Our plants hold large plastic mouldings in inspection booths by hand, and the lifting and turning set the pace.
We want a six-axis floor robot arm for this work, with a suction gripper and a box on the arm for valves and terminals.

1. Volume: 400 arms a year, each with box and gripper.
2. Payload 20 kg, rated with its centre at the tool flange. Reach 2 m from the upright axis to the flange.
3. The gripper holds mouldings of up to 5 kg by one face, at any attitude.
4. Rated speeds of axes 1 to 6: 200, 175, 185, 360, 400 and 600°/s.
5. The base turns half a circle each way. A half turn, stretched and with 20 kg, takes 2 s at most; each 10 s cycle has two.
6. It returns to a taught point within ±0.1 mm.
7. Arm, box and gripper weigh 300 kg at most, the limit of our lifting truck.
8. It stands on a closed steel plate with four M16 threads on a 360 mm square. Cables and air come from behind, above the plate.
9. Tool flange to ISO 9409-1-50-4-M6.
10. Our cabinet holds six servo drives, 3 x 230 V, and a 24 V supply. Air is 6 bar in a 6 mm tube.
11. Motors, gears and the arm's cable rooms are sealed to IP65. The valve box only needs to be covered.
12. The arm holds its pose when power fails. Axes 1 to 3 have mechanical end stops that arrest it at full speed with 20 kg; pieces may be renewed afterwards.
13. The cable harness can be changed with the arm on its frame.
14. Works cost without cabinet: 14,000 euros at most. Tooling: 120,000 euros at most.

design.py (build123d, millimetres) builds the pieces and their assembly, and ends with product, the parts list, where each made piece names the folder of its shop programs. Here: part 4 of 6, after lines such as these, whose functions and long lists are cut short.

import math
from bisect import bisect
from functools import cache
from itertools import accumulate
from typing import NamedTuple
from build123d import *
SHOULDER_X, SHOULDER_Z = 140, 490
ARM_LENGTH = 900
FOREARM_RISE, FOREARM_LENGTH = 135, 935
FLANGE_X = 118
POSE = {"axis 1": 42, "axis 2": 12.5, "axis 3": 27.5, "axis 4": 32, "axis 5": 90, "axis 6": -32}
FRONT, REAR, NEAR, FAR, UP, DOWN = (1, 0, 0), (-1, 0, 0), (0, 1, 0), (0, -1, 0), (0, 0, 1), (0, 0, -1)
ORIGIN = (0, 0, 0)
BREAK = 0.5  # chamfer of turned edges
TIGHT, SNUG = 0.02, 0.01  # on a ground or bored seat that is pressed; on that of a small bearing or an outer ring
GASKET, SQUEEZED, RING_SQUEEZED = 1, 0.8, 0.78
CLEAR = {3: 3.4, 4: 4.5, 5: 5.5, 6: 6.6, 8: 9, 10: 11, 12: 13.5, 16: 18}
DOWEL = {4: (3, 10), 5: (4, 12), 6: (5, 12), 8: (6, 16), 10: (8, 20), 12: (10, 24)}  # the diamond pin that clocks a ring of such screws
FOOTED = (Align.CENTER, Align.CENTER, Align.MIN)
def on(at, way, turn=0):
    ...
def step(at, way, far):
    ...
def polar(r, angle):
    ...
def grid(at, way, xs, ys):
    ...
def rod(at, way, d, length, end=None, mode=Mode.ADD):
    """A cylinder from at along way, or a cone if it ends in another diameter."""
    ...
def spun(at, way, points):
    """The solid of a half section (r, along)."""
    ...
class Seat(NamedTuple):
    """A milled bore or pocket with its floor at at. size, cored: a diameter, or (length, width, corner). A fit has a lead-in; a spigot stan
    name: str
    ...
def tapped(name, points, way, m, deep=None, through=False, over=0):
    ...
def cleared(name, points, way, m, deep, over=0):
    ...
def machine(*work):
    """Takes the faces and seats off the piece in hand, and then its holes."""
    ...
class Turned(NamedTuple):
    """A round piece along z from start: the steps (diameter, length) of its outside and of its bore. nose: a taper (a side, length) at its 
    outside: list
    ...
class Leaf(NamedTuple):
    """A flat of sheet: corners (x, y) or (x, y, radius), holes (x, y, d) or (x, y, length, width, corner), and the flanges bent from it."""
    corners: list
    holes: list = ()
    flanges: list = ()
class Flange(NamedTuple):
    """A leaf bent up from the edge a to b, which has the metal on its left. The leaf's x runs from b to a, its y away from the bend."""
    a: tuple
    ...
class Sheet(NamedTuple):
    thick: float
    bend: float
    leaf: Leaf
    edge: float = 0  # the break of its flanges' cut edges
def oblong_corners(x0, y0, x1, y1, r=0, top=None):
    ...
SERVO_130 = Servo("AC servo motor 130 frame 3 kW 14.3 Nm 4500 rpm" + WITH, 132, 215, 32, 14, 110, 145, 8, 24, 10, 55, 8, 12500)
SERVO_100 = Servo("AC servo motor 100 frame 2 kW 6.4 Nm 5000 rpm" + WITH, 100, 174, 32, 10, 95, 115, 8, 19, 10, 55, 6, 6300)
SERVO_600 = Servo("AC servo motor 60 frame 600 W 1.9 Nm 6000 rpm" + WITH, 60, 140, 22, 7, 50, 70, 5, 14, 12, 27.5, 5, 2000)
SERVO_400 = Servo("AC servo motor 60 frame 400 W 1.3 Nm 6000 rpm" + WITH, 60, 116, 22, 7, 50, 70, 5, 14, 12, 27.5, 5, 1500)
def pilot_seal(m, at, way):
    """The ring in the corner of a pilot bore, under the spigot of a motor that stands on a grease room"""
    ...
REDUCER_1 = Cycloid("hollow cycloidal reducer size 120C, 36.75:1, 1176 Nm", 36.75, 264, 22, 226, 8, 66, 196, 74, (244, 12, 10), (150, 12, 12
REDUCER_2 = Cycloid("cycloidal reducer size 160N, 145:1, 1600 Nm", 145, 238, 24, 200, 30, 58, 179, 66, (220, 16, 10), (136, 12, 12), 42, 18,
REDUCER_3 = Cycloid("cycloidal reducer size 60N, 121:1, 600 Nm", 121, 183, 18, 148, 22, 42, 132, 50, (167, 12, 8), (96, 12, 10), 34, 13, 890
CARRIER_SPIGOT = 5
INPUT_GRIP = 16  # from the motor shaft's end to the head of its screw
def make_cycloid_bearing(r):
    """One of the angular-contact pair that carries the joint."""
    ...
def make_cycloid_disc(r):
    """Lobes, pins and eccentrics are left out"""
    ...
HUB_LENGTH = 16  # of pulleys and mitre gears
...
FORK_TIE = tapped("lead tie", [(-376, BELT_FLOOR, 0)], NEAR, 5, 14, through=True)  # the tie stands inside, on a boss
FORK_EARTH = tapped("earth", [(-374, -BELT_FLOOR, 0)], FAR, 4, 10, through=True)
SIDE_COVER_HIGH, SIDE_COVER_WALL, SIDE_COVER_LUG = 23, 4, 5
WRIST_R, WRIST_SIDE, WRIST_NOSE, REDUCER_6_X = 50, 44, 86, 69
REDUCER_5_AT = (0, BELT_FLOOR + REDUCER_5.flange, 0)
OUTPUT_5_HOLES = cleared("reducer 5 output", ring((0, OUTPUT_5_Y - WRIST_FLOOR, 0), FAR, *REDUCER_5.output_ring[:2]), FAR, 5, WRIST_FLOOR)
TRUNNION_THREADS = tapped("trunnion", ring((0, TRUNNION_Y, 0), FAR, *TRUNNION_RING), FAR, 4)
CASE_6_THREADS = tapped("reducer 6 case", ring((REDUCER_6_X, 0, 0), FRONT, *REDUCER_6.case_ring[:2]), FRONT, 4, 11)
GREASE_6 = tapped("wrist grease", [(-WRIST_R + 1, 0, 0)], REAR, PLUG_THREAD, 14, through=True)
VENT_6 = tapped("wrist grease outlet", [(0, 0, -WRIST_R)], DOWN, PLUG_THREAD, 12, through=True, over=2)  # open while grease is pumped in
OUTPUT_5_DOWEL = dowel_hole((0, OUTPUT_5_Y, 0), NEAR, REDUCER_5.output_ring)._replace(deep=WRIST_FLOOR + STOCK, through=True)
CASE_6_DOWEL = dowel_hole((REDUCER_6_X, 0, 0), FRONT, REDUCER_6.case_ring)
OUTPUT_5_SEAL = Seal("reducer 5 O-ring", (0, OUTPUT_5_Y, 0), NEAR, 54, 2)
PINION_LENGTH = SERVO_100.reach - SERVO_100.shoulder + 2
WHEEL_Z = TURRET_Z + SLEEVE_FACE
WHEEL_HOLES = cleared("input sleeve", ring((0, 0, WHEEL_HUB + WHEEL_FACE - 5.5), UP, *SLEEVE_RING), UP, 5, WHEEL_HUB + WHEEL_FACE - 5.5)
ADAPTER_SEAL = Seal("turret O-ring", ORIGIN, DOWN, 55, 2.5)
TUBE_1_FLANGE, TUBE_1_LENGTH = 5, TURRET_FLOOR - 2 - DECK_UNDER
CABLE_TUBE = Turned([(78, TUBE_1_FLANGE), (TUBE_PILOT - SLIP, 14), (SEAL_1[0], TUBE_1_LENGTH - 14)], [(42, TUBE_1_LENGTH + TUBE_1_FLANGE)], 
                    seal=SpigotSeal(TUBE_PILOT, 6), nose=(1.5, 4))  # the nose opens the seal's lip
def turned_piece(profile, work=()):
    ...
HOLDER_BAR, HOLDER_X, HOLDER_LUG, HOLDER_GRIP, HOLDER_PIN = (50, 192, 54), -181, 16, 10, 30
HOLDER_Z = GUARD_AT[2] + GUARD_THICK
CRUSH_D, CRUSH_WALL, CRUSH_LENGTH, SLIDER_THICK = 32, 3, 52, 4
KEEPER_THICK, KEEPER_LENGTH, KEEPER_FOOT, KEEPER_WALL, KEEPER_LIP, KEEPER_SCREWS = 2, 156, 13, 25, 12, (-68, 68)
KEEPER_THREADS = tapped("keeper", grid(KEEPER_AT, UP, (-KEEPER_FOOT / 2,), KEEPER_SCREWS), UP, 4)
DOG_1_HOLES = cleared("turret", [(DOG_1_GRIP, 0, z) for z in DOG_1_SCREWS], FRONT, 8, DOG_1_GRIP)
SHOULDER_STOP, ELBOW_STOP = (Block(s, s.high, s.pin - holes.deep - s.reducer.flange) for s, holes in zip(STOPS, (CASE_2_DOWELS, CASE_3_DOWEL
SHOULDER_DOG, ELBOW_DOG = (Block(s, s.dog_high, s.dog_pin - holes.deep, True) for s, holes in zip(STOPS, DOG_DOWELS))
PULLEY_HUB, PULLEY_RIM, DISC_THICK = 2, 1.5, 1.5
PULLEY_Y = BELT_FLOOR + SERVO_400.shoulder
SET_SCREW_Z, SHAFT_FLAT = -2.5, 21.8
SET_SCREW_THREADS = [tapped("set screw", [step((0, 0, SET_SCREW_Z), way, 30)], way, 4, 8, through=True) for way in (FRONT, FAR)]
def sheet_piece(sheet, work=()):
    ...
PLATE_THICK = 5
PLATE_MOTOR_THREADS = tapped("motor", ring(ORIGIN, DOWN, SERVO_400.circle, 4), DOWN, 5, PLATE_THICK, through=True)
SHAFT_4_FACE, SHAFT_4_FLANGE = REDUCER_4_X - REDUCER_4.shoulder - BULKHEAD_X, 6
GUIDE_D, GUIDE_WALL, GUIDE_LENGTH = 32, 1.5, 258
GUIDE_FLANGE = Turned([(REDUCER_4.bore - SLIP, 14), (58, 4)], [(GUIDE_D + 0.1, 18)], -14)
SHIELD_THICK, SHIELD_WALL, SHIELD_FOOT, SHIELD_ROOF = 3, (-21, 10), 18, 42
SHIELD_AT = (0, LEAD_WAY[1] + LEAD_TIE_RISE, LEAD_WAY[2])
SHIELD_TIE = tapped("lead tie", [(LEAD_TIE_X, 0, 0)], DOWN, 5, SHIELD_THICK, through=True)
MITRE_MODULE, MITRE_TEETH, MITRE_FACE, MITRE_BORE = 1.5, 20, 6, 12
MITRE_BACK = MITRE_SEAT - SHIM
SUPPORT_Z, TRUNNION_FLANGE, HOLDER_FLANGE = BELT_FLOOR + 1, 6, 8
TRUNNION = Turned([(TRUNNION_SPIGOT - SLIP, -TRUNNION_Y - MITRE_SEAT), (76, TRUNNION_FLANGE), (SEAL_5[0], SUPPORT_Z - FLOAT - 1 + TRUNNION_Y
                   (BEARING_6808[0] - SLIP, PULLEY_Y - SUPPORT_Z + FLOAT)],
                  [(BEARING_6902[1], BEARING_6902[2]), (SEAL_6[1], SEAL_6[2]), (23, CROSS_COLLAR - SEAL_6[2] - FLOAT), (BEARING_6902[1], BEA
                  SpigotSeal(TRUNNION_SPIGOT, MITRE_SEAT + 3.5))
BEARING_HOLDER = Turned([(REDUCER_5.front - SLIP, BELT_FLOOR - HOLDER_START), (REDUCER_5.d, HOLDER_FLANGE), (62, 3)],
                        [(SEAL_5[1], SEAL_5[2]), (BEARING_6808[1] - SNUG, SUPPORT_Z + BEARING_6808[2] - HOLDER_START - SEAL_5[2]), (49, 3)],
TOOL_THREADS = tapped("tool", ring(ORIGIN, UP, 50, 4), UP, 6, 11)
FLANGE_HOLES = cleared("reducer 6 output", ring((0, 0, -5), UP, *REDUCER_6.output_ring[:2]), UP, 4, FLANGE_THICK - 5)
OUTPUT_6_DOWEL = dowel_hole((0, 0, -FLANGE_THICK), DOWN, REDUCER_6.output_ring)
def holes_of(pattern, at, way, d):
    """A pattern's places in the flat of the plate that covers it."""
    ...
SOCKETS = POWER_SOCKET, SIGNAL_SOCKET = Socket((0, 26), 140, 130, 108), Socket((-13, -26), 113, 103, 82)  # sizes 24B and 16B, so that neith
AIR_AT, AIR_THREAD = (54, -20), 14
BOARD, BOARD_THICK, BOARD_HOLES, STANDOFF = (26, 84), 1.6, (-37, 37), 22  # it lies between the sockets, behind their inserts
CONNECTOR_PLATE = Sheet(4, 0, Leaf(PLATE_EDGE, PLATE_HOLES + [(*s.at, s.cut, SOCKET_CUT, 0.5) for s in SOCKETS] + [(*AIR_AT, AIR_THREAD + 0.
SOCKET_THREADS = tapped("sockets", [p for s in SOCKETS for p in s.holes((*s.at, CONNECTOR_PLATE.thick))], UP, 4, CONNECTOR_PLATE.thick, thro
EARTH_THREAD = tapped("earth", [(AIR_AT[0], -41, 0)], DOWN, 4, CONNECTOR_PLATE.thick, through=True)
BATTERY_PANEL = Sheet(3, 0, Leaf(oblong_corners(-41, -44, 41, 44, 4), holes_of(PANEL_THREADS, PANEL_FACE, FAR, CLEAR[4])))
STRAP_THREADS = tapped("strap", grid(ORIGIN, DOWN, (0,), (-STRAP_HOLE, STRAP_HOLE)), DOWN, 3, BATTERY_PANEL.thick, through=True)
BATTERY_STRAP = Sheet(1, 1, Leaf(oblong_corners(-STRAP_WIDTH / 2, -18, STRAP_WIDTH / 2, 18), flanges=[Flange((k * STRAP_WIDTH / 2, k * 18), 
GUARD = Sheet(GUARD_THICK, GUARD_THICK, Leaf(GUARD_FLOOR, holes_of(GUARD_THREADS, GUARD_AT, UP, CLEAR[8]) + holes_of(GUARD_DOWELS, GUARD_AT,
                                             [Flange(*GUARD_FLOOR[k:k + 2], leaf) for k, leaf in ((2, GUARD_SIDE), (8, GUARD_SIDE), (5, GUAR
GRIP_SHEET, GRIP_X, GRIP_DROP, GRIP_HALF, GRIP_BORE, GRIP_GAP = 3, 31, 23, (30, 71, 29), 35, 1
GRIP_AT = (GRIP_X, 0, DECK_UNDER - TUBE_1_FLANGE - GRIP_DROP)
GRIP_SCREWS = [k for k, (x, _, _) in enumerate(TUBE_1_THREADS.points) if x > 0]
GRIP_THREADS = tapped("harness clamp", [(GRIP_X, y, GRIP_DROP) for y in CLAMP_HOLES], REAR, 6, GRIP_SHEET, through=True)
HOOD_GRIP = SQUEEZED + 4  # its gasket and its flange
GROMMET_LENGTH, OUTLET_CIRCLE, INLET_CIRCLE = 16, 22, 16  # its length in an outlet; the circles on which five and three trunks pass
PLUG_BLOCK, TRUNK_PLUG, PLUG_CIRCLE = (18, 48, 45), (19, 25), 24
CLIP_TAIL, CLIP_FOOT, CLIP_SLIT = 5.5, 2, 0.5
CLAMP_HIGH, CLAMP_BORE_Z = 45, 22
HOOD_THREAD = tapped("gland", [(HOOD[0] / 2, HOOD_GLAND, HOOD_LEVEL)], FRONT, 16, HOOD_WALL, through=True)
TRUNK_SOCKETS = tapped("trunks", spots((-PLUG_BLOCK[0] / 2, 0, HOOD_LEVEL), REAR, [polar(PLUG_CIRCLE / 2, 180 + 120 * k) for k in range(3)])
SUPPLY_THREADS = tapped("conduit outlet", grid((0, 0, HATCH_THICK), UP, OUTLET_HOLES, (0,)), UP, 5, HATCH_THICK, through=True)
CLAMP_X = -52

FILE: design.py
FOREARM_BRACKET = Sheet(5, 0, Leaf([(12, -20, 4), (12, 20, 4), (-26, 20), (-36, 35, 4), (-66, 35, 4), (-66, -35, 4), (-36, -35, 4), (-26, -20)], holes_of(CLAMP_PAD_THREADS, CLAMP_PAD, DOWN, CLEAR[6])))
FOREARM_CLAMP_THREADS = tapped("clamp", grid((CLAMP_X, 0, FOREARM_BRACKET.thick), UP, (0,), CLAMP_HOLES), UP, 5, FOREARM_BRACKET.thick, through=True)


def make_forearm_bracket():
    return sheet_piece(FOREARM_BRACKET, [FOREARM_CLAMP_THREADS])


# ================================================================ junction box
BOX, BOX_SHEET, LID_RIM, SPACER_LENGTH, BOX_PLATE_THICK = (326, 196, 123), 1.5, 16, 17, 3
BOX_EDGE = 0.3  # brushed off the cut edges of box and lid
BOX_AT = (74, 0, BOX_RIB_TOP + SPACER_LENGTH + BOX_PLATE_THICK)
BOX_HOLES = holes_of(BOX_THREADS, BOX_AT, UP, CLEAR[6])
GLAND_Z, GLAND_LENGTH, LEAD_AT, LAMP_AT = 62, 14, (-37, 42), (-80, 16)
LID_PLAY, LEDGE, LEDGE_HOLE, LID_SCREWS = 1, 14, 8, (-70, 70)  # the lid is screwed down on a ledge at each end
PULL_AT, PULL, PULL_CUT = (0, 82), (64, 24, 7), (56, 16, 2)  # the grip by which the lid is lifted
EJECTOR_AT, TERMINALS_AT, FITTING_FOOT = (40, -62), (-70, 20), 3.5
EJECTOR_VALVES = (0, 27)  # suction and blow-off
FITTING_THREADS = tapped("ejector and terminals", [(x + k, y, BOX_PLATE_THICK) for x, y in (EJECTOR_AT, TERMINALS_AT) for k in (-48, 48)], UP, 3, BOX_PLATE_THICK, through=True)


def tray(length, width, high, end_holes=(), near_holes=(), floor_holes=(), ledge=None):
    """A sheet with four sides bent up; holes in the sides are (along, height, d), from the middle and from the underside. A ledge is bent in from the top of each end."""
    x, y, bend = length / 2 - 2 * BOX_SHEET, width / 2 - 2 * BOX_SHEET, 2 * BOX_SHEET
    side = lambda half, holes, top, flanges=(): Leaf(oblong_corners(0, 0, 2 * half, top), [(half + u, v - bend, d) for u, v, d in holes], flanges)
    wall = high - bend - BREAK * bool(ledge)
    end = side(y, end_holes, high - 2 * bend, [Flange((2 * y, high - 2 * bend), (0, high - 2 * bend), ledge)]) if ledge else side(y, end_holes, wall)
    return Sheet(BOX_SHEET, BOX_SHEET, Leaf(oblong_corners(-x, -y, x, y), floor_holes, [
        Flange((x, y), (-x, y), side(x, near_holes, wall)), Flange((-x, -y), (x, -y), side(x, (), wall)), Flange((x, -y), (x, y), end), Flange((-x, y), (-x, -y), end)]), BOX_EDGE)


LEDGE_HALF, LID_SCREW_X = BOX[1] / 2 - 2 * BOX_SHEET, BOX[0] / 2 - 2 * BOX_SHEET - LEDGE_HOLE
JUNCTION_BOX = tray(*BOX, [(0, GLAND_Z, 40.5)], [(*LEAD_AT, 20.5), (*LAMP_AT, 12.4)], BOX_HOLES + [(x, y, CLEAR[3]) for x, y, _ in FITTING_THREADS.points],
                    Leaf(oblong_corners(0, 0, 2 * LEDGE_HALF, LEDGE, top=3), [(LEDGE_HALF + y, LEDGE_HOLE, 5.4) for y in LID_SCREWS]))
BOX_LID = tray(*(size + 2 * (BOX_SHEET + LID_PLAY) for size in BOX[:2]), LID_RIM, floor_holes=[(k * LID_SCREW_X, y, 5.5) for k in (1, -1) for y in LID_SCREWS] + [(PULL_AT[0], -PULL_AT[1], *PULL_CUT)])
BOX_PLATE = Sheet(BOX_PLATE_THICK, 0, Leaf(oblong_corners(-150, -94, 150, 94, 6), BOX_HOLES))
SPACER = Turned([(12, SPACER_LENGTH)], [(CLEAR[6], SPACER_LENGTH)])


def make_junction_box():
    return sheet_piece(JUNCTION_BOX)


def make_box_lid():
    return sheet_piece(BOX_LID)


def make_lid_pull():
    length, width, high = PULL
    with BuildPart() as pull:
        with BuildSketch():
            RectangleRounded(length, width, 5)
        extrude(amount=high)
        fillet(pull.edges().group_by(Axis.Z)[-1], 3)
        with BuildSketch():
            RectangleRounded(*PULL_CUT)
        extrude(amount=-high)
        with BuildSketch(Plane.XY.offset(high)):
            RectangleRounded(PULL_CUT[0] - 4, PULL_CUT[1] - 4, 2)
        extrude(amount=2 - 2 * high, mode=Mode.SUBTRACT)
    return pull.part


def make_box_plate():
    return sheet_piece(BOX_PLATE, [FITTING_THREADS])


def make_spacer():
    return turned_piece(SPACER)


def footed_block(width, high):
    with BuildPart() as block:
        with BuildSketch():
            RectangleRounded(108, 14, 3)
        extrude(amount=FITTING_FOOT)
        Box(82, width, high, align=FOOTED)
        machine(cleared("box", grid((0, 0, FITTING_FOOT), UP, (-48, 48), (0,)), UP, 3, FITTING_FOOT))
    return block.part


def make_ejector():
    """One valve feeds the nozzle. The other lets air into the cups' line, beyond the non-return valve, and so blows the work off."""
    with BuildPart() as ejector:
        add(footed_block(24, 58))
        rod((-28, 0, 58), UP, 20, 26)  # silencer
        with Locations(*((x, 0, 58) for x in EJECTOR_VALVES)):
            Box(22, 20, 18, align=FOOTED)
    return ejector.part


def make_terminals():
    with BuildPart() as terminals:
        add(footed_block(42, 30))
        with Locations((0, 0, 30)):
            with GridLocations(8, 26, 10, 2):
                Box(5, 6, 12, mode=Mode.SUBTRACT)
    return terminals.part


# ================================================================ suction gripper: in its own frame x points at the work and z up
# The 20 kg are the flange's rating. This gripper is for mouldings of up to 5 kg: its cups hold 283 N along their face at 0.6 bar, and axis 5 then bears 29 N m.
TOOL_TILT = 40
SPINE, SPINE_X, SPINE_ENDS = 30, 145, (-45, 400)
KNEE_THICK, KNEE_INSIDE, KNEE_FOOT, KNEE_BOLTS = 4, SPINE + 2 * SPACER_LENGTH, (-35, 27), (34, 78)
CROSS_ARMS, CROSS_ARM_THICK, CROSS_BOLTS, CUP_AT, CUP_REACH = (8, 186, 358), 8, (-10, 10), (49, 19), 106
HOLDER_AT = (112, -22)


def knee_cheek(side):
    """side is 1 for the near cheek."""
    (c, s), (low, high) = polar(1, TOOL_TILT), KNEE_FOOT
    to_leaf = lambda x, z, *rest: (round((high if side > 0 else -low) - side * (z * c - x * s), 2), round(x * c + z * s - 2 * KNEE_THICK, 2), *rest)
    outline = [to_leaf(*p) for p in ((72, 12), (158, 12, 5), (158, 98, 5), (42, 98, 5))]
    return Leaf([(0, 0), (high - low, 0)] + outline[::side], [to_leaf(SPINE_X, z, CLEAR[6]) for z in KNEE_BOLTS])


def knee(side):
    """A foot on half of the tool flange, and the cheek bent up from it."""
    edge, holes = side * (KNEE_INSIDE / 2 - KNEE_THICK), [hole for hole in holes_of(TOOL_THREADS, ORIGIN, UP, CLEAR[6]) if hole[0] * side > 0]
    foot = oblong_corners(min(side, edge), KNEE_FOOT[0], max(side, edge), KNEE_FOOT[1])
    return Sheet(KNEE_THICK, KNEE_THICK, Leaf(foot, holes, [Flange(*((edge, y) for y in KNEE_FOOT[::side]), knee_cheek(side))]))


NEAR_KNEE, FAR_KNEE = knee(1), knee(-1)
KNEE_THREADS = tapped("knees", [(0, SPINE / 2, z) for z in KNEE_BOLTS], NEAR, 6, SPINE, through=True)
CROSS_ARM_THREADS = tapped("cross arms", [(SPINE / 2, 0, z + k) for z in CROSS_ARMS for k in CROSS_BOLTS], FRONT, 5)
FINGER_THREADS = tapped("finger", [(-SPINE / 2, 0, CROSS_ARMS[0] + k) for k in CROSS_BOLTS], REAR, 5)
SPINE_WORK = [KNEE_THREADS, CROSS_ARM_THREADS, FINGER_THREADS]
SPINE_SLOT, SLOT_DEEP, SLOT_ENDS = 11, 5, (100, SPINE_ENDS[1] + 8)  # along each side, above the knees
SPINE_SLOTS = [Seat("slot", step((0, 0, sum(SLOT_ENDS) / 2), way, SPINE / 2 - SLOT_DEEP), way, (SPINE_SLOT, SLOT_ENDS[1] - SLOT_ENDS[0], 5), SLOT_DEEP) for way in (NEAR, FAR)]
CROSS_ARM = Sheet(CROSS_ARM_THICK, 0, Leaf([(-60, -31, 8), (15, -20), (60, 4, 8), (60, 31, 8), (-15, 20), (-60, -4, 8)]))
CUP_THREADS = tapped("suction cups", [(k * CUP_AT[0], k * CUP_AT[1], CROSS_ARM_THICK) for k in (1, -1)], UP, 8, CROSS_ARM_THICK, through=True)
CROSS_ARM_WORK = [CUP_THREADS, cleared("spine", [(0, y, CROSS_ARM_THICK) for y in CROSS_BOLTS], UP, 5, CROSS_ARM_THICK)]
FINGER = Sheet(6, 6, Leaf(oblong_corners(-12.5, -176, 12.5, 19), [(0, y, 6) for y in CROSS_BOLTS], [Flange((-12.5, -176), (12.5, -176), Leaf(oblong_corners(0, 0, 25, 26, top=4)), 70)]))
CONDUIT_ARM = Sheet(5, 0, Leaf([(-157, 90, 5), (-157, 20), (-148, -36, 5), (-76, -36, 5), (-76, -8, 5), (-133, 14), (-133, 90, 5)], [(-SPINE_X, z, CLEAR[6]) for z in KNEE_BOLTS]))
ARM_CLAMP_THREADS = tapped("clamp", grid((-HOLDER_AT[0], HOLDER_AT[1], CONDUIT_ARM.thick), UP, CLAMP_HOLES, (0,)), UP, 5, CONDUIT_ARM.thick, through=True)


def make_near_knee():
    return sheet_piece(NEAR_KNEE)


def make_far_knee():
    return sheet_piece(FAR_KNEE)


def make_spine():
    with BuildPart() as spine:
        with BuildSketch(Plane.XY.offset(SPINE_ENDS[0])):
            Rectangle(SPINE, SPINE)
        extrude(amount=SPINE_ENDS[1] - SPINE_ENDS[0])
        machine(*SPINE_SLOTS, *SPINE_WORK)
    return spine.part


def make_cross_arm():
    return sheet_piece(CROSS_ARM, CROSS_ARM_WORK)


def make_finger():
    return sheet_piece(FINGER)


def make_conduit_arm():
    return sheet_piece(CONDUIT_ARM, [ARM_CLAMP_THREADS])


def make_cup_stem():
    """Hollow, with a hose barb behind. Its sprung stroke is drawn rigid"""
    return turned_piece(Turned([(5, 8), (8, 8), (14, 30), (9, CUP_REACH - 48)], [(3, CUP_REACH - 2)], -16))


def make_cup():
    with BuildPart() as cup:
        add(spun((0, 0, CUP_REACH), UP, [(4.5, -24), (8, -24), (8, -18), (20, -12), (15, -8), (25, -1), (25, 0), (23, 0), (12, -8), (16, -12), (4.5, -16)]))
    return cup.part


TURRET = Rot(0, 0, 180)
BASE = TURRET * Rot(0, 0, -POSE["axis 1"])
ARM = TURRET * Pos(SHOULDER_X, 0, SHOULDER_Z) * Rot(0, POSE["axis 2"], 0)
ELBOW = ARM * Pos(0, 0, ARM_LENGTH) * Rot(0, POSE["axis 3"], 0)
FOREARM = ELBOW * Pos(FOREARM_LENGTH, 0, FOREARM_RISE) * Rot(POSE["axis 4"], 0, 0)
WRIST = FOREARM * Rot(0, -POSE["axis 5"], 0)
FLANGE = WRIST * Pos(FLANGE_X, 0, 0) * Rot(POSE["axis 6"], 0, 0)
GRIPPER = FLANGE * Rot(0, TOOL_TILT, 0)
FRAMES = {"base": BASE, "turret": TURRET, "upper arm": ARM, "elbow": ELBOW, "forearm": FOREARM, "wrist": WRIST, "flange": GRIPPER}


def up(z):
    return Pos(0, 0, z)


OVER = Rot(180, 0, 0)
WHEEL_TURN = MOTOR_1_ANGLE + 180 / WHEEL_TEETH
CASE_1, CARRIER_1 = (frame * on((0, 0, TURRET_Z), DOWN) for frame in (TURRET, BASE))
CASE_2, CARRIER_2 = TURRET * on(REDUCER_2_AT, FAR), ARM * on((0, REDUCER_2_AT[1], 0), FAR)
CASE_3, CARRIER_3 = ELBOW * on(REDUCER_3_AT, FAR), ARM * on((0, REDUCER_3_Y, ARM_LENGTH), FAR)
CASE_4, OUTPUT_4 = ELBOW * on(REDUCER_4_AT, FRONT), FOREARM * on((REDUCER_4_X - FOREARM_LENGTH, 0, 0), FRONT)
CASE_5, OUTPUT_5 = (frame * on(REDUCER_5_AT, FAR) for frame in (FOREARM, WRIST))
CASE_6, OUTPUT_6 = WRIST * on((REDUCER_6_X, 0, 0), FRONT), FLANGE * on((REDUCER_6_X - FLANGE_X, 0, 0), FRONT)
MOTOR_1, MOTOR_2, MOTOR_3 = TURRET * on(MOTOR_1_AT, DOWN, 180), TURRET * on(MOTOR_2_AT, FAR, 180), ELBOW * on(MOTOR_3_AT, FAR, -90)
PLATES = [ELBOW * on(MOTOR_4_AT, REAR), FOREARM * on(MOTOR_5_AT, NEAR), FOREARM * on(MOTOR_6_AT, FAR)]
MOTOR_4, MOTOR_5, MOTOR_6 = (plate * Rot(0, 0, turned) for plate, turned in zip(PLATES, (180, 90, -90)))
ROTOR_1, ROTOR_2, ROTOR_3 = TURRET * on(MOTOR_1_AT, DOWN, 180 - MOTOR_1_ANGLE), TURRET * on(MOTOR_2_AT, FAR), ELBOW * on(MOTOR_3_AT, FAR)
WHEEL, SLEEVE = TURRET * on((0, 0, WHEEL_Z), UP, WHEEL_TURN), CASE_1 * Rot(0, 0, -WHEEL_TURN)
SHAFT_4, PULLEY_4 = ELBOW * on(step(AXIS_4, FRONT, BULKHEAD_X), FRONT), ELBOW * on(step(AXIS_4, FRONT, BULKHEAD_X - SERVO_600.shoulder), REAR)
SHAFT_4_TURN = 45  # its set screws look out of the open housing
INPUT_4, HUB_4 = CASE_4 * Rot(0, 0, SHAFT_4_TURN), PULLEY_4 * Rot(0, 0, -SHAFT_4_TURN)
SET_SCREWS = [HUB_4 * hole.screws(SHAFT_FLAT - 22)[0] for hole in SET_SCREW_THREADS]
PULLEY_5, CROSS, HOLDER = FOREARM * on((0, PULLEY_Y, 0), NEAR), WRIST * on(ORIGIN, FAR), FOREARM * on(ORIGIN, FAR)
PULLEYS = [plate * up(SERVO_400.shoulder) for plate in PLATES] + [CROSS * up(PULLEY_Y)]
MITRES = [CROSS * on((0, 0, MITRE_BACK), DOWN), WRIST * on((MITRE_BACK, 0, 0), REAR, 180 / MITRE_TEETH)]
SIDES = [FOREARM * on(step(ORIGIN, way, FORK_SIDE), way) for way in (NEAR, FAR)]
SPLIT, TOOL, JUNCTION = ELBOW * on(SPLIT_AT, SPLIT_WAY), FLANGE * on(ORIGIN, FRONT), ELBOW * Pos(BOX_AT)
CONNECTORS, PANEL = BASE * on(step(BAY_FACE, REAR, SQUEEZED), REAR), BASE * on(step(PANEL_FACE, FAR, SQUEEZED), FAR)
OUTLETS = [TURRET * on(at, way, turned + half) for at, way, turned in ((OUTLET_AT, OUTLET_WAY, 0), (SUPPLY_AT, FAR, 90)) for half in (0, 180)]
HATCH_PLACE = TURRET * on(step(HATCH_AT, FAR, SQUEEZED), FAR)
SOCKET_PLACES, AIR = [CONNECTORS * Pos(*s.at, CONNECTOR_PLATE.thick) for s in SOCKETS], CONNECTORS * Pos(*AIR_AT, CONNECTOR_PLATE.thick)
BOARD_PLACE = CONNECTORS * on((0, 0, CONNECTOR_PLATE.thick - STANDOFF), DOWN, 90)
INLET, SHIELD = ELBOW * on(INLET_AT, NEAR), ELBOW * on(SHIELD_AT, NEAR)
INLET_GLAND = INLET * HOOD_THREAD.screws()[0]
PLUG_BLOCK_PLACE = ELBOW * on(PLUG_BLOCK_AT, NEAR)
TRUNK_PLUGS = [PLUG_BLOCK_PLACE * place for place in TRUNK_SOCKETS.screws()]
GUIDE = OUTPUT_4 * up(REDUCER_4.length + GUIDE_FLANGE.end)
BUSHES = [ELBOW * on(step(AXIS_4, FRONT, SHIELD_WALL[0] - 2 * SHIELD_THICK), REAR), GUIDE * up(-GUIDE_LENGTH) * OVER, GUIDE]
TIES = [frame * place * Rot(0, 0, turned) for frame, holes, turned in ((TURRET, NEAR_TIES, 90), (TURRET, FAR_TIE, 15), (TURRET, CROWN_TIE, 10), (ELBOW, ELBOW_TIE, 0)) for place in holes.screws()]
LEAD_TIES = [SHIELD * SHIELD_TIE.screws()[0] * Rot(0, 0, 90), FOREARM * on(step(FORK_TIE.points[0], FAR, FORK_TIE.deep), FAR, 90)]
SLIDE_HOLDER, SLIDEWAY, DOG_1 = BASE * Pos(HOLDER_X, 0, HOLDER_Z), BASE * on(SLIDE_AT, FAR), TURRET * Pos(DOG_1_X, 0, 0)
SLIDERS = [SLIDEWAY * turned * up(CRUSH_LENGTH / 2) for turned in (Location(), OVER)]
GRIP_BRACKET, GRIP = BASE * on((0, 0, DECK_UNDER - TUBE_1_FLANGE), DOWN), BASE * on(GRIP_AT, REAR, 90)
GRIP_HIGH = 2 * GRIP_HALF[2] - GRIP_GAP
EARTHS = [frame * holes.screws()[0] for frame, holes in ((CONNECTORS, EARTH_THREAD), (BASE, BASE_EARTH), (ARM, ARM_EARTH), (TURRET, TURRET_EARTH), (ELBOW, ELBOW_EARTH), (FOREARM, FORK_EARTH))]
BRACKET, HOLDER_ARM = FOREARM * on(CLAMP_PAD, DOWN), GRIPPER * Plane((0, KNEE_INSIDE / 2 + KNEE_THICK, 0), x_dir=REAR, z_dir=NEAR).location
CONDUIT_GUIDE = BRACKET * Pos(CLAMP_X, 0, FOREARM_BRACKET.thick)
TOOL_CLAMP = HOLDER_ARM * on((-HOLDER_AT[0], HOLDER_AT[1], CONDUIT_ARM.thick), UP, 90)
SPINE_PLACE = GRIPPER * Pos(SPINE_X, 0, 0)
CROSS_ARM_PLACES = [GRIPPER * on((SPINE_X + SPINE / 2, 0, z), FRONT) for z in CROSS_ARMS]
CUPS = [arm * place for arm in CROSS_ARM_PLACES for place in CUP_THREADS.screws()]
GLANDS = [JUNCTION * on((way[0] * BOX[0] / 2, 0, GLAND_Z), way) for way in (FRONT, REAR)]
LEAD, LAMP = (JUNCTION * on((x, BOX[1] / 2, z), NEAR) for x, z in (LEAD_AT, LAMP_AT))
LID_NUTS = [JUNCTION * on((k * LID_SCREW_X, y, BOX[2] - BOX_SHEET), DOWN) for k in (1, -1) for y in LID_SCREWS]
CLIPS = [ARM * place for place in ARM_CLIPS.screws(CLIP_FOOT)] + [ELBOW * place * Rot(0, 0, -LOOP_CLIP) for place in ELBOW_CLIPS.screws(CLIP_SPACER)]
CONDUIT_CLIPS = [ARM * place * Rot(0, 0, 180) for place in ARM_CLIPS.screws()] + [ELBOW * place * Rot(0, 0, -90) for place in FAR_CLIPS.screws()]
PLUGS = [frame * place for frame, holes in ((TURRET, GREASE_1), (TURRET, GREASE_2), (FOREARM, FORK_PLUG), (WRIST, GREASE_6)) for place in holes.screws()]
FLUSH_PLUGS = [FOREARM * NECK_PLUG.screws(1)[0]] + [ARM * place * OVER for place in ARM_PORT_THREADS.screws(-ARM_PORT_THREADS.deep)]
PORT_PLUGS = [frame * place for frame, holes in ((ELBOW, GREASE_3), (BASE, DRAIN), (WRIST, VENT_6)) for place in holes.screws()]
STOP_PLACES = [frame * Pos(step(at, FAR, s.reducer.flange)) * Rot(0, s.middle, 0) * Rot(0, 0, 180) for frame, at, s in ((TURRET, REDUCER_2_AT, STOP_2), (ELBOW, REDUCER_3_AT, STOP_3))]
DOG_PLACES = [ARM * Pos(0, y + CARRIER_SPIGOT, z) * Rot(0, s.dog_angle, 0) for s, (z, _, y, _, _) in zip(STOPS, ARM_ENDS)]
BUFFERS = [place * on((0, s.high, 0), FAR) for place, s in zip(STOP_PLACES, STOPS)]
KNEE_BOLT_PLACES = [GRIPPER * on((SPINE_X, -KNEE_INSIDE / 2 - KNEE_THICK, z), FAR) for z in KNEE_BOLTS]
CORE_PLUGS = [ARM * on((0, CORE_PLUG_Y, z), NEAR) for z in ARM_PORTS]

O_RINGS = {  # the body, and each copy's frame and room
    "Foot O-ring": ("base", [(BASE, FOOT_SEAL)]), "Deck O-ring": ("base", [(BASE, DECK_SEAL)]), "Tube O-ring": ("base", [(BASE * up(DECK_UNDER), CABLE_TUBE.seal)]),
    "Motor flange O-ring": ("turret", [(TURRET * Pos(*MOTOR_1_XY, MOTOR_1_SEAT), ADAPTER_SEAL)]),
    "Motor 1 O-ring": ("turret", [(TURRET, pilot_seal(SERVO_100, MOTOR_1_AT, UP))]), "Motor 2 O-ring": ("turret", [(TURRET, pilot_seal(SERVO_130, MOTOR_2_AT, NEAR))]),
    "Carrier 2 O-ring": ("upper arm", [(ARM, CARRIER_SEALS[0])]), "Carrier 3 O-ring": ("upper arm", [(ARM, CARRIER_SEALS[1])]),
    "Motor 3 O-ring": ("elbow", [(ELBOW, pilot_seal(SERVO_100, MOTOR_3_AT, NEAR))]), "Case 4 O-ring": ("elbow", [(CASE_4, REDUCER_4.seal)]),
    "Neck O-ring": ("forearm", [(FOREARM, NECK_SEAL)]), "Fork O-ring": ("forearm", [(FOREARM, FORK_SEAL)]), "Cheek O-ring": ("forearm", [(CASE_5, REDUCER_5.seal), (HOLDER, BEARING_HOLDER.seal)]),
    "Output 5 O-ring": ("wrist", [(WRIST, OUTPUT_5_SEAL)]), "Trunnion O-ring": ("wrist", [(CROSS, TRUNNION.seal)]), "Case 6 O-ring": ("wrist", [(CASE_6, REDUCER_6.seal)]),
}


class Screws(NamedTuple):
    body: str
    places: list
    m: int
    length: int
    button: bool = False


def into(body, frame, holes, lift, length, m=None, skip=(), button=False):
    """Screws for a pattern of holes, their heads lift above its face."""
    return Screws(body, [frame * place for k, place in enumerate(holes.screws(lift)) if k not in skip], m or holes.d, length, button)


# Cap screws are of grade 12.9. All screws are set with sealing threadlocker, which locks those that turn or shake, and shuts the threads that go right through a wall; it is not drawn
SCREWS = {
    "Carrier 1 screw": into("base", BASE, CARRIER_1_HOLES, 0, 35, 12),
    "Cable tube screw": into("base", BASE, TUBE_1_THREADS, TUBE_1_FLANGE, 12, skip=GRIP_SCREWS),
    "Clamp bracket screw": Screws("base", [BASE * TUBE_1_THREADS.screws(TUBE_1_FLANGE + GRIP_SHEET)[k] for k in GRIP_SCREWS], 5, 16),
    "Guard screw": into("base", BASE, GUARD_THREADS, GUARD.thick + HOLDER_GRIP, 25),
    "Keeper screw": into("base", SLIDE_HOLDER, KEEPER_THREADS, KEEPER_THICK, 8),
    "Harness clamp screw": into("base", GRIP_BRACKET, GRIP_THREADS, GRIP_HIGH, 65),
    "Connector plate screw": into("base", BASE, PLATE_THREADS, CONNECTOR_PLATE.thick + SQUEEZED, 12),
    "Socket screw": into("base", CONNECTORS, SOCKET_THREADS, 4, 8),
    "Earth screw": into("base", CONNECTORS, EARTH_THREAD, 1, 5),
    "Base earth screw": into("base", BASE, BASE_EARTH, 1, 8),
    "Board screw": Screws("base", [BOARD_PLACE * Pos(0, y, BOARD_THICK) for y in BOARD_HOLES], 3, 8),
    "Battery panel screw": into("base", BASE, PANEL_THREADS, BATTERY_PANEL.thick + SQUEEZED, 10),
    "Strap screw": into("base", PANEL, STRAP_THREADS, BATTERY_STRAP.thick, 4),
    "Case 1 screw": into("turret", TURRET, CASE_1_THREADS, REDUCER_1.flange, 40),
    "Centre gear screw": into("centre gear", WHEEL, WHEEL_HOLES, 0, 25, 5),
    "Motor 1 screw": into("turret", TURRET, MOTOR_1_THREADS, ADAPTER_THICK + SERVO_100.flange, 30),
    "Pinion screw": Screws("rotor 1", [ROTOR_1 * up(SERVO_100.shoulder + PINION_LENGTH + 2)], 6, 16),
    "Case 2 screw": into("turret", TURRET, CASE_2_THREADS, REDUCER_2.flange, 40, skip=[REDUCER_2.stop_screw]),
    "Shoulder stop screw": into("turret", STOP_PLACES[0], SHOULDER_STOP.holes, 0, 60, 10),
    "Motor 2 screw": into("turret", TURRET, MOTOR_2_THREADS, SERVO_130.flange, 25),
    "Input gear 2 screw": Screws("rotor 2", [ROTOR_2 * up(SERVO_130.reach + INPUT_GRIP)], 8, 30),
    "Outlet screw": into("turret", TURRET, OUTLET_THREADS, 4, 10),
    "Hatch screw": into("turret", TURRET, HATCH_THREADS, HATCH_THICK + SQUEEZED, 10),
    "Supply screw": into("turret", HATCH_PLACE, SUPPLY_THREADS, 4, 8),
    "Turret dog screw": into("turret", DOG_1, DOG_1_HOLES, 0, 30, 8),
    "Turret earth screw": into("turret", TURRET, TURRET_EARTH, 1, 8),
    "Carrier 2 screw": into("upper arm", ARM, CARRIER_2_HOLES, 0, 35, 12),
    "Carrier 3 screw": into("upper arm", ARM, CARRIER_3_HOLES, 0, 35, 10),
    "Shoulder dog screw": into("upper arm", DOG_PLACES[0], SHOULDER_DOG.holes, 0, 25, 10),
    "Elbow dog screw": into("upper arm", DOG_PLACES[1], ELBOW_DOG.holes, 0, 20, 8),
    "Arm earth screw": into("upper arm", ARM, ARM_EARTH, 1, 8),
    "Arm clip screw": into("upper arm", ARM, ARM_CLIPS, 2 * CLIP_FOOT, 12),
    "Case 3 screw": into("elbow", ELBOW, CASE_3_THREADS, REDUCER_3.flange, 35, skip=[REDUCER_3.stop_screw]),
    "Elbow stop screw": into("elbow", STOP_PLACES[1], ELBOW_STOP.holes, 0, 50, 8),
    "Motor 3 screw": into("elbow", ELBOW, MOTOR_3_THREADS, SERVO_100.flange, 22),
    "Input gear 3 screw": Screws("rotor 3", [ROTOR_3 * up(SERVO_100.reach + INPUT_GRIP)], 6, 30),
    "Case 4 screw": into("elbow", ELBOW, CASE_4_THREADS, REDUCER_4.flange, 20),
    "Hollow shaft screw": into("hollow shaft", INPUT_4, WAVE_THREADS, SHAFT_4_FLANGE, 12),
    "Motor 4 screw": into("elbow", PLATES[0], PLATE_MOTOR_THREADS, SERVO_600.flange, 12),
    "Plate 4 screw": into("elbow", ELBOW, PLATE_4_THREADS, PLATE_THICK, 16),
    "Elbow cover screw": into("elbow", ELBOW, COVER_THREADS, COVER_LUG + SQUEEZED, 25, skip=LOW_SCREWS),
    "Elbow cover front screw": into("elbow", ELBOW, COVER_THREADS, LOW_LUG + SQUEEZED, 16, skip=HIGH_SCREWS),
    "Inlet screw": into("elbow", ELBOW, INLET_THREADS, HOOD_GRIP, 12),
    "Elbow clip screw": into("elbow", ELBOW, ELBOW_CLIPS, CLIP_SPACER + CLIP_FOOT, 20),
    "Conduit clip screw": into("elbow", ELBOW, FAR_CLIPS, CLIP_FOOT, 12),
    "Elbow earth screw": into("elbow", ELBOW, ELBOW_EARTH, 1, 8),
    "Plug block screw": into("elbow", ELBOW, PLUG_BLOCK_THREADS, 3, 8),
    "Shield screw": into("elbow", ELBOW, SHIELD_THREADS, SHIELD_THICK, 12),
    "Box screw": into("elbow", ELBOW, BOX_THREADS, SPACER_LENGTH + BOX_PLATE_THICK + BOX_SHEET, 30),
    "Fitting screw": into("elbow", JUNCTION * up(-BOX_PLATE_THICK), FITTING_THREADS, BOX_SHEET + FITTING_FOOT, 8),
    "Lid screw": Screws("elbow", [nut * OVER * up(2 * BOX_SHEET) for nut in LID_NUTS], 4, 8, True),
    "Guide flange screw": into("forearm", OUTPUT_4, GUIDE_THREADS, 4, 10),
    "Output 4 screw": into("forearm", FOREARM, OUTPUT_4_HOLES, 0, 22, 6),
    "Fork screw": into("forearm", FOREARM, FORK_THREADS, FORK_FLANGE, 30),
    "Case 5 screw": into("forearm", FOREARM, CHEEK_THREADS[NEAR], REDUCER_5.flange, 20),
    "Holder screw": into("forearm", FOREARM, CHEEK_THREADS[FAR], HOLDER_FLANGE, 20),
    "Fork earth screw": into("forearm", FOREARM, FORK_EARTH, 1, 8),
    "Motor 5 screw": into("forearm", PLATES[1], PLATE_MOTOR_THREADS, SERVO_400.flange, 12),
    "Motor 6 screw": into("forearm", PLATES[2], PLATE_MOTOR_THREADS, SERVO_400.flange, 12),
    "Plate 5 screw": into("forearm", FOREARM, PLATE_5_6_THREADS[NEAR], PLATE_THICK, 14),
    "Plate 6 screw": into("forearm", FOREARM, PLATE_5_6_THREADS[FAR], PLATE_THICK, 14),
    "Near cover screw": into("forearm", FOREARM, SIDE_THREADS[NEAR], SIDE_COVER_LUG + SQUEEZED, 12),
    "Far cover screw": into("forearm", FOREARM, SIDE_THREADS[FAR], SIDE_COVER_LUG + SQUEEZED, 12),
    "Bracket screw": into("forearm", FOREARM, CLAMP_PAD_THREADS, FOREARM_BRACKET.thick, 14),
    "Forearm clamp screw": into("forearm", BRACKET, FOREARM_CLAMP_THREADS, CLAMP_HIGH, 50),
    **{f"Pulley {name} screw": Screws(body, [place * up(HUB_LENGTH + DISC_THICK)], 5, 12, True) for name, body, place in
       zip(("4", "5", "6", "cross", "wrist"), ("rotor 4", "rotor 5", "rotor 6", "cross shaft", "input 5"), PULLEYS + [PULLEY_5])},
    "Cross mitre screw": Screws("cross shaft", [MITRES[0] * up(HUB_LENGTH + 1.5)], 4, 10),
    "Input mitre screw": Screws("input 6", [MITRES[1] * up(HUB_LENGTH + 1.5)], 4, 10),
    "Output 5 screw": into("wrist", WRIST, OUTPUT_5_HOLES, 0, 14, 5),
    "Trunnion screw": into("wrist", WRIST, TRUNNION_THREADS, TRUNNION_FLANGE, 12),
    "Case 6 screw": into("wrist", WRIST, CASE_6_THREADS, REDUCER_6.flange, 20),
    "Tool flange screw": into("flange", TOOL, FLANGE_HOLES, 0, 20, 4),
    "Knee screw": into("flange", TOOL, TOOL_THREADS, KNEE_THICK, 12),
    "Knee bolt": Screws("flange", KNEE_BOLT_PLACES, 6, 30),
    "Conduit arm bolt": into("flange", SPINE_PLACE, KNEE_THREADS, SPACER_LENGTH + KNEE_THICK + CONDUIT_ARM.thick, 35),
    "Cross arm bolt": into("flange", SPINE_PLACE, CROSS_ARM_THREADS, CROSS_ARM_THICK, 16),
    "Finger bolt": into("flange", SPINE_PLACE, FINGER_THREADS, FINGER.thick, 14),
    "Gripper clamp screw": into("flange", HOLDER_ARM, ARM_CLAMP_THREADS, CLAMP_HIGH, 50),
}


class Dowels(NamedTuple):
    body: str
    host: str
    places: list
    d: int
    length: int
    diamond: bool


def pinned(body, host, frame, holes, length=None):
    """Dowels that are pressed into the host's holes. One beside a pilot is a diamond pin, its lands set along the bolt circle. Those of the end stops are round, m6, and have their own length."""
    if length:
        return Dowels(body, host, [frame * place for place in holes.screws(-holes.deep)], holes.d, length, False)
    length = dict(DOWEL.values())[holes.d]
    return Dowels(body, host, [frame * place for place in holes.screws(-length / 2)], holes.d, length, True)


DOWELS = {
    "Carrier 1 dowel": pinned("base", "Base", BASE, CARRIER_1_DOWEL),
    "Slide holder dowel": pinned("base", "Base", BASE, GUARD_DOWELS, HOLDER_PIN),
    "Case 1 dowel": pinned("turret", "Turret", TURRET, CASE_1_DOWEL),
    "Shoulder stop dowel": pinned("turret", "Turret", TURRET, CASE_2_DOWELS, STOP_2.pin),
    "Carrier 2 dowel": pinned("upper arm", "Upper arm", ARM, CARRIER_DOWELS[0]),
    "Carrier 3 dowel": pinned("upper arm", "Upper arm", ARM, CARRIER_DOWELS[1]),
    "Shoulder dog dowel": pinned("upper arm", "Upper arm", ARM, DOG_DOWELS[0], STOP_2.dog_pin),
    "Elbow dog dowel": pinned("upper arm", "Upper arm", ARM, DOG_DOWELS[1], STOP_3.dog_pin),
    "Elbow stop dowel": pinned("elbow", "Elbow housing", ELBOW, CASE_3_DOWELS, STOP_3.pin),
    "Case 4 dowel": pinned("elbow", "Elbow housing", ELBOW, CASE_4_DOWEL),
    "Output 4 dowel": pinned("forearm", "Forearm neck", FOREARM, OUTPUT_4_DOWEL),
    "Fork dowel": pinned("forearm", "Forearm neck", FOREARM, NECK_DOWEL),
    "Case 5 dowel": pinned("forearm", "Wrist fork", FOREARM, CASE_5_DOWEL),
    "Output 5 dowel": pinned("wrist", "Tilting housing", WRIST, OUTPUT_5_DOWEL),
    "Case 6 dowel": pinned("wrist", "Tilting housing", WRIST, CASE_6_DOWEL),
    "Output 6 dowel": pinned("flange", "Tool flange", TOOL, OUTPUT_6_DOWEL),
}


def dowels(name):
    pins = DOWELS[name]
    return placed(pins.places, make_diamond_pin(pins.d, pins.length) if pins.diamond else make_dowel(pins.d + SNUG, pins.length))


def screws(name):
    s = SCREWS[name]
    return [place * (make_button_screw if s.button else make_cap_screw)(s.m, s.length) for place in s.places]


def o_rings(name):
    return [frame * seal.place * make_o_ring(seal.bore, seal.cord) for frame, seal in O_RINGS[name][1]]


def placed(places, piece):
    return [place * piece for place in places]


def main_bearings(case, r):
    return placed([case * up(z) for z in (2 - r.pilot_length, r.case_end - r.bearing)], make_cycloid_bearing(r))


def cycloid_discs(carrier, r):
    return placed([carrier * up(r.disc[0] + k * (r.disc[1] + 1)) for k in (0, 1)], make_cycloid_disc(r))


def course(body, *points, frame=None):
    """A stretch of a cable's way, in the frame of the link that carries it."""
    return [(body, ((frame or FRAMES[body]) * Pos(p)).position, None) for p in points]


def straight(body, at, way, *reaches):
    """A stretch that a grommet holds straight along way."""
    frame = FRAMES[body]
    return [(body, (frame * Pos(step(at, way, far))).position, (frame * Pos(way)).position - frame.position) for far in reaches]


def bend(body, centre, end, angle):
    """An arc of a cable's way, which turns by angle round centre and runs forward at its end."""
    out, frame, count = Vector(end) - Vector(centre), Plane(FRAMES[body]), math.ceil(angle / 25)
    spoke = lambda a: frame.from_local_coords(out * polar(1, a)[0] + Vector(FRONT) * polar(out.length, a)[1]) - frame.origin
    return [(body, frame.from_local_coords(centre) + spoke(a), spoke(a + 90).normalized()) for a in (angle * (k / count - 1) for k in range(count + 1))]


def tangents(route):
    chords = [b[1] - a[1] for a, b in zip(route, route[1:])]
    inner = [(a / a.length ** 2 + b / b.length ** 2).normalized() for a, b in zip(chords, chords[1:])]
    end = lambda chord, t: 2 * chord.normalized() * chord.normalized().dot(t) - t
    return [t if given is None else given for (_, _, given), t in zip(route, [end(chords[0], inner[0]), *inner, end(chords[-1], inner[-1])])]


def strand(route, k, count, d, lay=(0, 0)):
    """The way of one of count cables that lie round each other. lay: how far the bundle is turned at its start and at its end."""
    across, points = Vector(0, 0, 1) + Vector(FRONT), []
    for n, ((body, p, given), t) in enumerate(zip(route, tangents(route))):
        u, v = polar(d / 2 / math.sin(math.pi / count), 360 * k / count + lay[0] + (lay[1] - lay[0]) * n / (len(route) - 1))
        across = (across - t * across.dot(t)).normalized()
        points.append((body, p + across * u + t.cross(across) * v, given))
    return points


def cable(d, finish, route):
    return {"d": d, "finish": finish, "through": [[body, [round(v, 1) for v in p], [round(v, 3) for v in t]] for (body, p, _), t in zip(route, tangents(route))]}


def plug_way(body, place, m, encoder, *before):
    """The last stretch to a motor's plug, which looks toward the flange."""
    (x, y, z), size = m.plug(encoder)
    return course(body, *before) + course(body, (x, y, z + size / 2), frame=place)


TRUNK_D, LEAD_D, WIRE_D, EARTH_D, HOSE_D = 13, 5.5, 2.5, 3.5, 6
THROUGH_AXIS_1 = (course("base", (-123, 0, 38), (-88, 0, 30), (-53, 0, 29), (-9, 0, 56), *((GRIP_X - GRIP_HIGH / 2, 0, GRIP_AT[2] + z) for z in (-17, 0, 17)), (0, 0, 280))
                  + course("turret", (0, 0, 303)))

TO_OUTLET = course("turret", (-2, -6, 368), (-29, -2, 418)) + straight("turret", OUTLET_AT, OUTLET_WAY, -HATCH_THICK, GROMMET_LENGTH)
BAY_WAYS = [course("base", (-266, y, z), (-236, y, z), (-180, 0.5 * y, (z + 42) / 2)) for y, z in ((26, 58), (6, 110), (-26, 58), (-32, 110), (-13, 110))]
ROUND_SKIRT = course("turret", (-145, 9, 475), (-184, 32, 451), (-193, 64, 399), (-180, 108, 332), (-134, 153, 296), (-72, 169, 289), (-40, 169, 289), (16, 169, 289), (42, 170, 291), (74, 176, 305))
UP_THE_ARM = (course("turret", (-125, -20, 491), (-142, -68, 485), (-118, -111, 453), (-80, -114, 412), (-65, -106, 382), (-59, -106, 360), (-48, -118, 328), (-35, -150, 309), (-26, -193, 311), (-19, -239, 324),
                     (3, -307, 378), (60, -356, 470))
              + course("upper arm", (4, -332, 44), (22, -250, 92), (23, -198, 130), (23, -184, 168), (23, -184, 192), (26, -186, 500), (23, -184, 793), (23, -184, 815), (21, -197, 852), (31, -245, 881))
              + course("elbow", (86, -294, 20), (156, -256, 50), (184, -160, 58), (196, -80, 42), (198, -24, 33), (198, 24, 33), (200, 91, 31), (183, 124, 29), (151, 142, 28), (120, 146, 29), (92, 145, 38))
              + bend("elbow", LOOP_AT, step(LOOP_AT, UP, LOOP_R), 150))
TRUNK_LAY, TRUNK_ENDS = (5, -25), [("elbow", (plug * up(TRUNK_PLUG[1])).position, -Plane(plug).z_dir) for plug in TRUNK_PLUGS]
SLEEVE_TIES = [Plane(UP_THE_ARM[k][1], z_dir=tangents(UP_THE_ARM)[k]).location for k in (-9, -2)]
INTO_ELBOW = course("elbow", (130, 120, 166), (126, 112, 172), (120, 101, 179))
THROUGH_AXIS_4 = (course("elbow", (100, 78, 188), (85, 61, 192), (78, 30, 187), (75, -2, 179), (64, -40, 156), (36, -54, 147), (14, -54, 147), (-8, -54, 147), (-48, -56, 146), (-69, -29, 139), (-46, -1, 133), (-20, 0, 135), (10, 0, 135), (110, 0, 135))
                  + course("forearm", (-690, 0, 0), (-560, 0, 0), (-450, 14, 0), (-388, 32, 0), (-368, 32, 0)))
OVER_MOTORS = course("forearm", (-344, 29, 20), (-318, 24, 41), (-270, 20, 44), (-215, 20, 43))
# The supply conduit leaves the upper arm along axis 3, loops outside it, and crosses to the elbow at 30 degrees above the forearm's heading, in the middle of the sector that the arm never sweeps.
# From the two clips there to the box it rides with the elbow, 15 clear of the arm. So axis 3 only twists it, and it turns in its clips:
# the 860 between the clips of arm and elbow keep a radius of 105 or more from -180 to 60.
ARCH_END = (BOX_AT[0] - BOX[0] / 2 - GLAND_LENGTH, 0, BOX_AT[2] + GLAND_Z)
ARCH_AT = (ARCH_END[0], -56, 218)  # the arch behind the box is one arc, of three diameters' radius
SUPPLY_CONDUIT = (straight("turret", SUPPLY_AT, FAR, 2, GROMMET_LENGTH) + course("turret", (7, -187, 315), (13, -222, 279), (31, -252, 241), (84, -311, 201), (152, -386, 221), (183, -427, 290), (183, -425, 384))
                  + course("upper arm", (14, -342, -3), (-9, -277, 31), (-28, -205, 102), (-29, -186, 166), (-29, -185, 196), (-16, -188, 360), (-14, -188, 640), (-29, -185, 790), (-29, -186, 818),
                           (-28, -201, 875), (-23, -247, 929))
                  + course("elbow", (-6, -342, 62), (69, -389, 80), (159, -380, 93), (224, -303, 110), (221, -203, 116), (146, -119, 133), (90, -106, 135), (51, -106, 135), (12, -106, 135))
                  + bend("elbow", ARCH_AT, ARCH_END, 180) + course("elbow", step(ARCH_END, FRONT, GLAND_LENGTH)))
# At the ends of axis 4 the tool's conduit needs 730 between box and guide, where 635 lie here; it draws the rest through the guide from its loop at the wrist.
TOOL_CONDUIT = (course("elbow", (248, 0, 308), (296, 28, 277), (328, 86, 208), (350, 124, 115), (400, 122, 44)) + course("forearm", (-455, 27, -160), (-355, 12, -122), (-268, 0, -95), (-236, 0, -95), (-145, -18, -124), (-51, -48, -172), (54, -70, -187))
                + course("flange", (-80, 17, -298), (22, 62, -276), (97, 76, -206), (114, 66, -116), (112, 63, -38), (112, 63, -4)))


def hose_way(k):
    """From the conduit's end to the barb of cup k."""
    x, y, z = (GRIPPER.inverse() * CUPS[k] * up(-16)).position
    u, v = polar(9, 60 * k)
    start, barb = [(112 + u, 63 + v, -6), (112 + u, 63 + v, 22)], [(x - 26, y + math.copysign(3, y), z + (-10 if k > 1 else 10)), (x - 8, y, z), (x + 7, y, z)]
    loop = [(150, 76, 60), (196, 74, 84), (186, 70, 124), (135, 68, 128), (102, 66, 90), (106, 58, 52)] if y > 0 else [(104, 70, 80), (96, 50, 124), (96, -20, 128), (102, -62, 84), (106, -60, 30)]
    return course("flange", *start, *(loop if k < 2 else [(116, 56 + v, 110), (116, 22 if y < 0 else 44, z - 60)]), *barb)


GREY_SLEEVE, BLACK_JACKET, EARTH_GREEN = "#b4b6b8 rubber", "black rubber", "#6fae2a plastic"
# Rails, all from the controller's cabinet, which is left out. It holds their fuses, and its stop circuit, with the fence's gate switch, cuts the drives and the brake rail.
#   Motors: six servo drives, 3 x 230 V, on the power socket. Axis 2 takes 18 A (54 A peak) on its 70 A contacts, axes 1 and 3 11 A (33 A) on those of 40 A,
#   axis 4 4 A (12 A) and axes 5 and 6 2.8 A (8.4 A) on those of 16 A.
#   Brakes: 24 V, 4 A in all, one output of each drive, on the signal socket; they have their own cores in the motors' leads.
#   Encoders and thermistors: 5 V, 1.2 A in all, one serial input of each drive, on the signal socket; backed by two 3.6 V cells through the battery board.
#   Tool: 24 V, 2 A, on the signal socket; through trunk 5, the plug block and the thin lead to the terminals in the junction box:
#   one output each for suction valve, blow-off valve and lamp, and one input for the vacuum switch, each on its own lead.
#   Air: 6 bar, on the union; up the middle of axis 1, and through the black conduit to the ejector.
#   Earth: from the power socket to a lug on the connector plate, base, turret, upper arm, elbow and forearm, each on its own wire.
#   Trunks 1 and 2 carry power and signals of axes 1 and 2, trunks 3 and 4 those of axes 3 to 6, trunk 5 the user's lines.
CABLES = [
    *(cable(TRUNK_D, GREY_SLEEVE, BAY_WAYS[k] + strand(THROUGH_AXIS_1 + TO_OUTLET, k, 5, TRUNK_D) + (strand(ROUND_SKIRT, k, 2, TRUNK_D) if k < 2 else strand(UP_THE_ARM, k, 3, TRUNK_D, TRUNK_LAY) + [TRUNK_ENDS[4 - k]]))
      for k in range(5)),
    *(cable(d, BLACK_JACKET, strand(ROUND_SKIRT, signal, 2, TRUNK_D)[-1:] + lead) for signal, d, lead in (
        (0, 8, plug_way("turret", MOTOR_1, SERVO_100, 0, (90, 188, 340), (72, 198, 374), (40, 200, 378), (10, 186, 368), (-10, 160, 380))),
        (1, LEAD_D, plug_way("turret", MOTOR_1, SERVO_100, 1, (80, 184, 344), (60, 180, 372), (28, 176, 366), (0, 172, 372), (-10, 166, 420), (-12, 156, 444))),
        (0, 11, course("turret", (104, 180, 326), (133, 176, 360), (140, 175, 401))),
        (1, 7, course("turret", (98, 200, 330), (128, 226, 366), (140, 235, 402))))),
    *(cable(d, BLACK_JACKET, course("elbow", (114, 145, 27)) + plug_way("elbow", MOTOR_3, SERVO_100, encoder, *lead)) for encoder, d, lead in (
        (0, 8, [(97, 136, 8), (79, 139, 1)]), (1, LEAD_D, [(96, 160, 18), (78, 190, 5)]))),
    cable(LEAD_D, BLACK_JACKET, strand(INTO_ELBOW, 0, 7, LEAD_D) + course("elbow", (108, 72, 184))),
    cable(LEAD_D, BLACK_JACKET, strand(INTO_ELBOW, 1, 7, LEAD_D) + course("elbow", (122, 79, 180), (140, 69, 184))),
    *(cable(d, finish, strand(INTO_ELBOW, k + 2, 7, LEAD_D) + strand(THROUGH_AXIS_4 + OVER_MOTORS * (k in (2, 3)), k, 5, LEAD_D) + course("forearm", *end)) for k, (d, finish, end) in enumerate((
        (LEAD_D, BLACK_JACKET, [(-345, 24, 2), (-330, 8, 0), (-324, -1, 0)]), (LEAD_D, BLACK_JACKET, [(-348, 16, -8), (-338, -18, -6), (-325, -38, 0)]),
        (LEAD_D, BLACK_JACKET, [(-172, 12, 34), (-162, 12, 7)]), (LEAD_D, BLACK_JACKET, [(-174, 30, 36), (-162, 43, 6)]),
        (EARTH_D, EARTH_GREEN, [(-352, 12, 6), (-348, -36, 2), (-354, -62, 0), (-370, -63, 0)])))),
    *(cable(WIRE_D, "#b01c1c plastic", course("base", (-209, -75, 92 + k), (-199, -68, 96 + k), (-200, -52, 90 + k / 3), (-226, -36, 84 + k / 3), (-256, -27, 84 + k / 3))) for k in (-15, 15)),
    cable(5, BLACK_JACKET, course("base", (-256, 14, 84), (-238, 16, 88), (-234, 20, 104), (-248, 22, 116), (-266, 22, 116))),
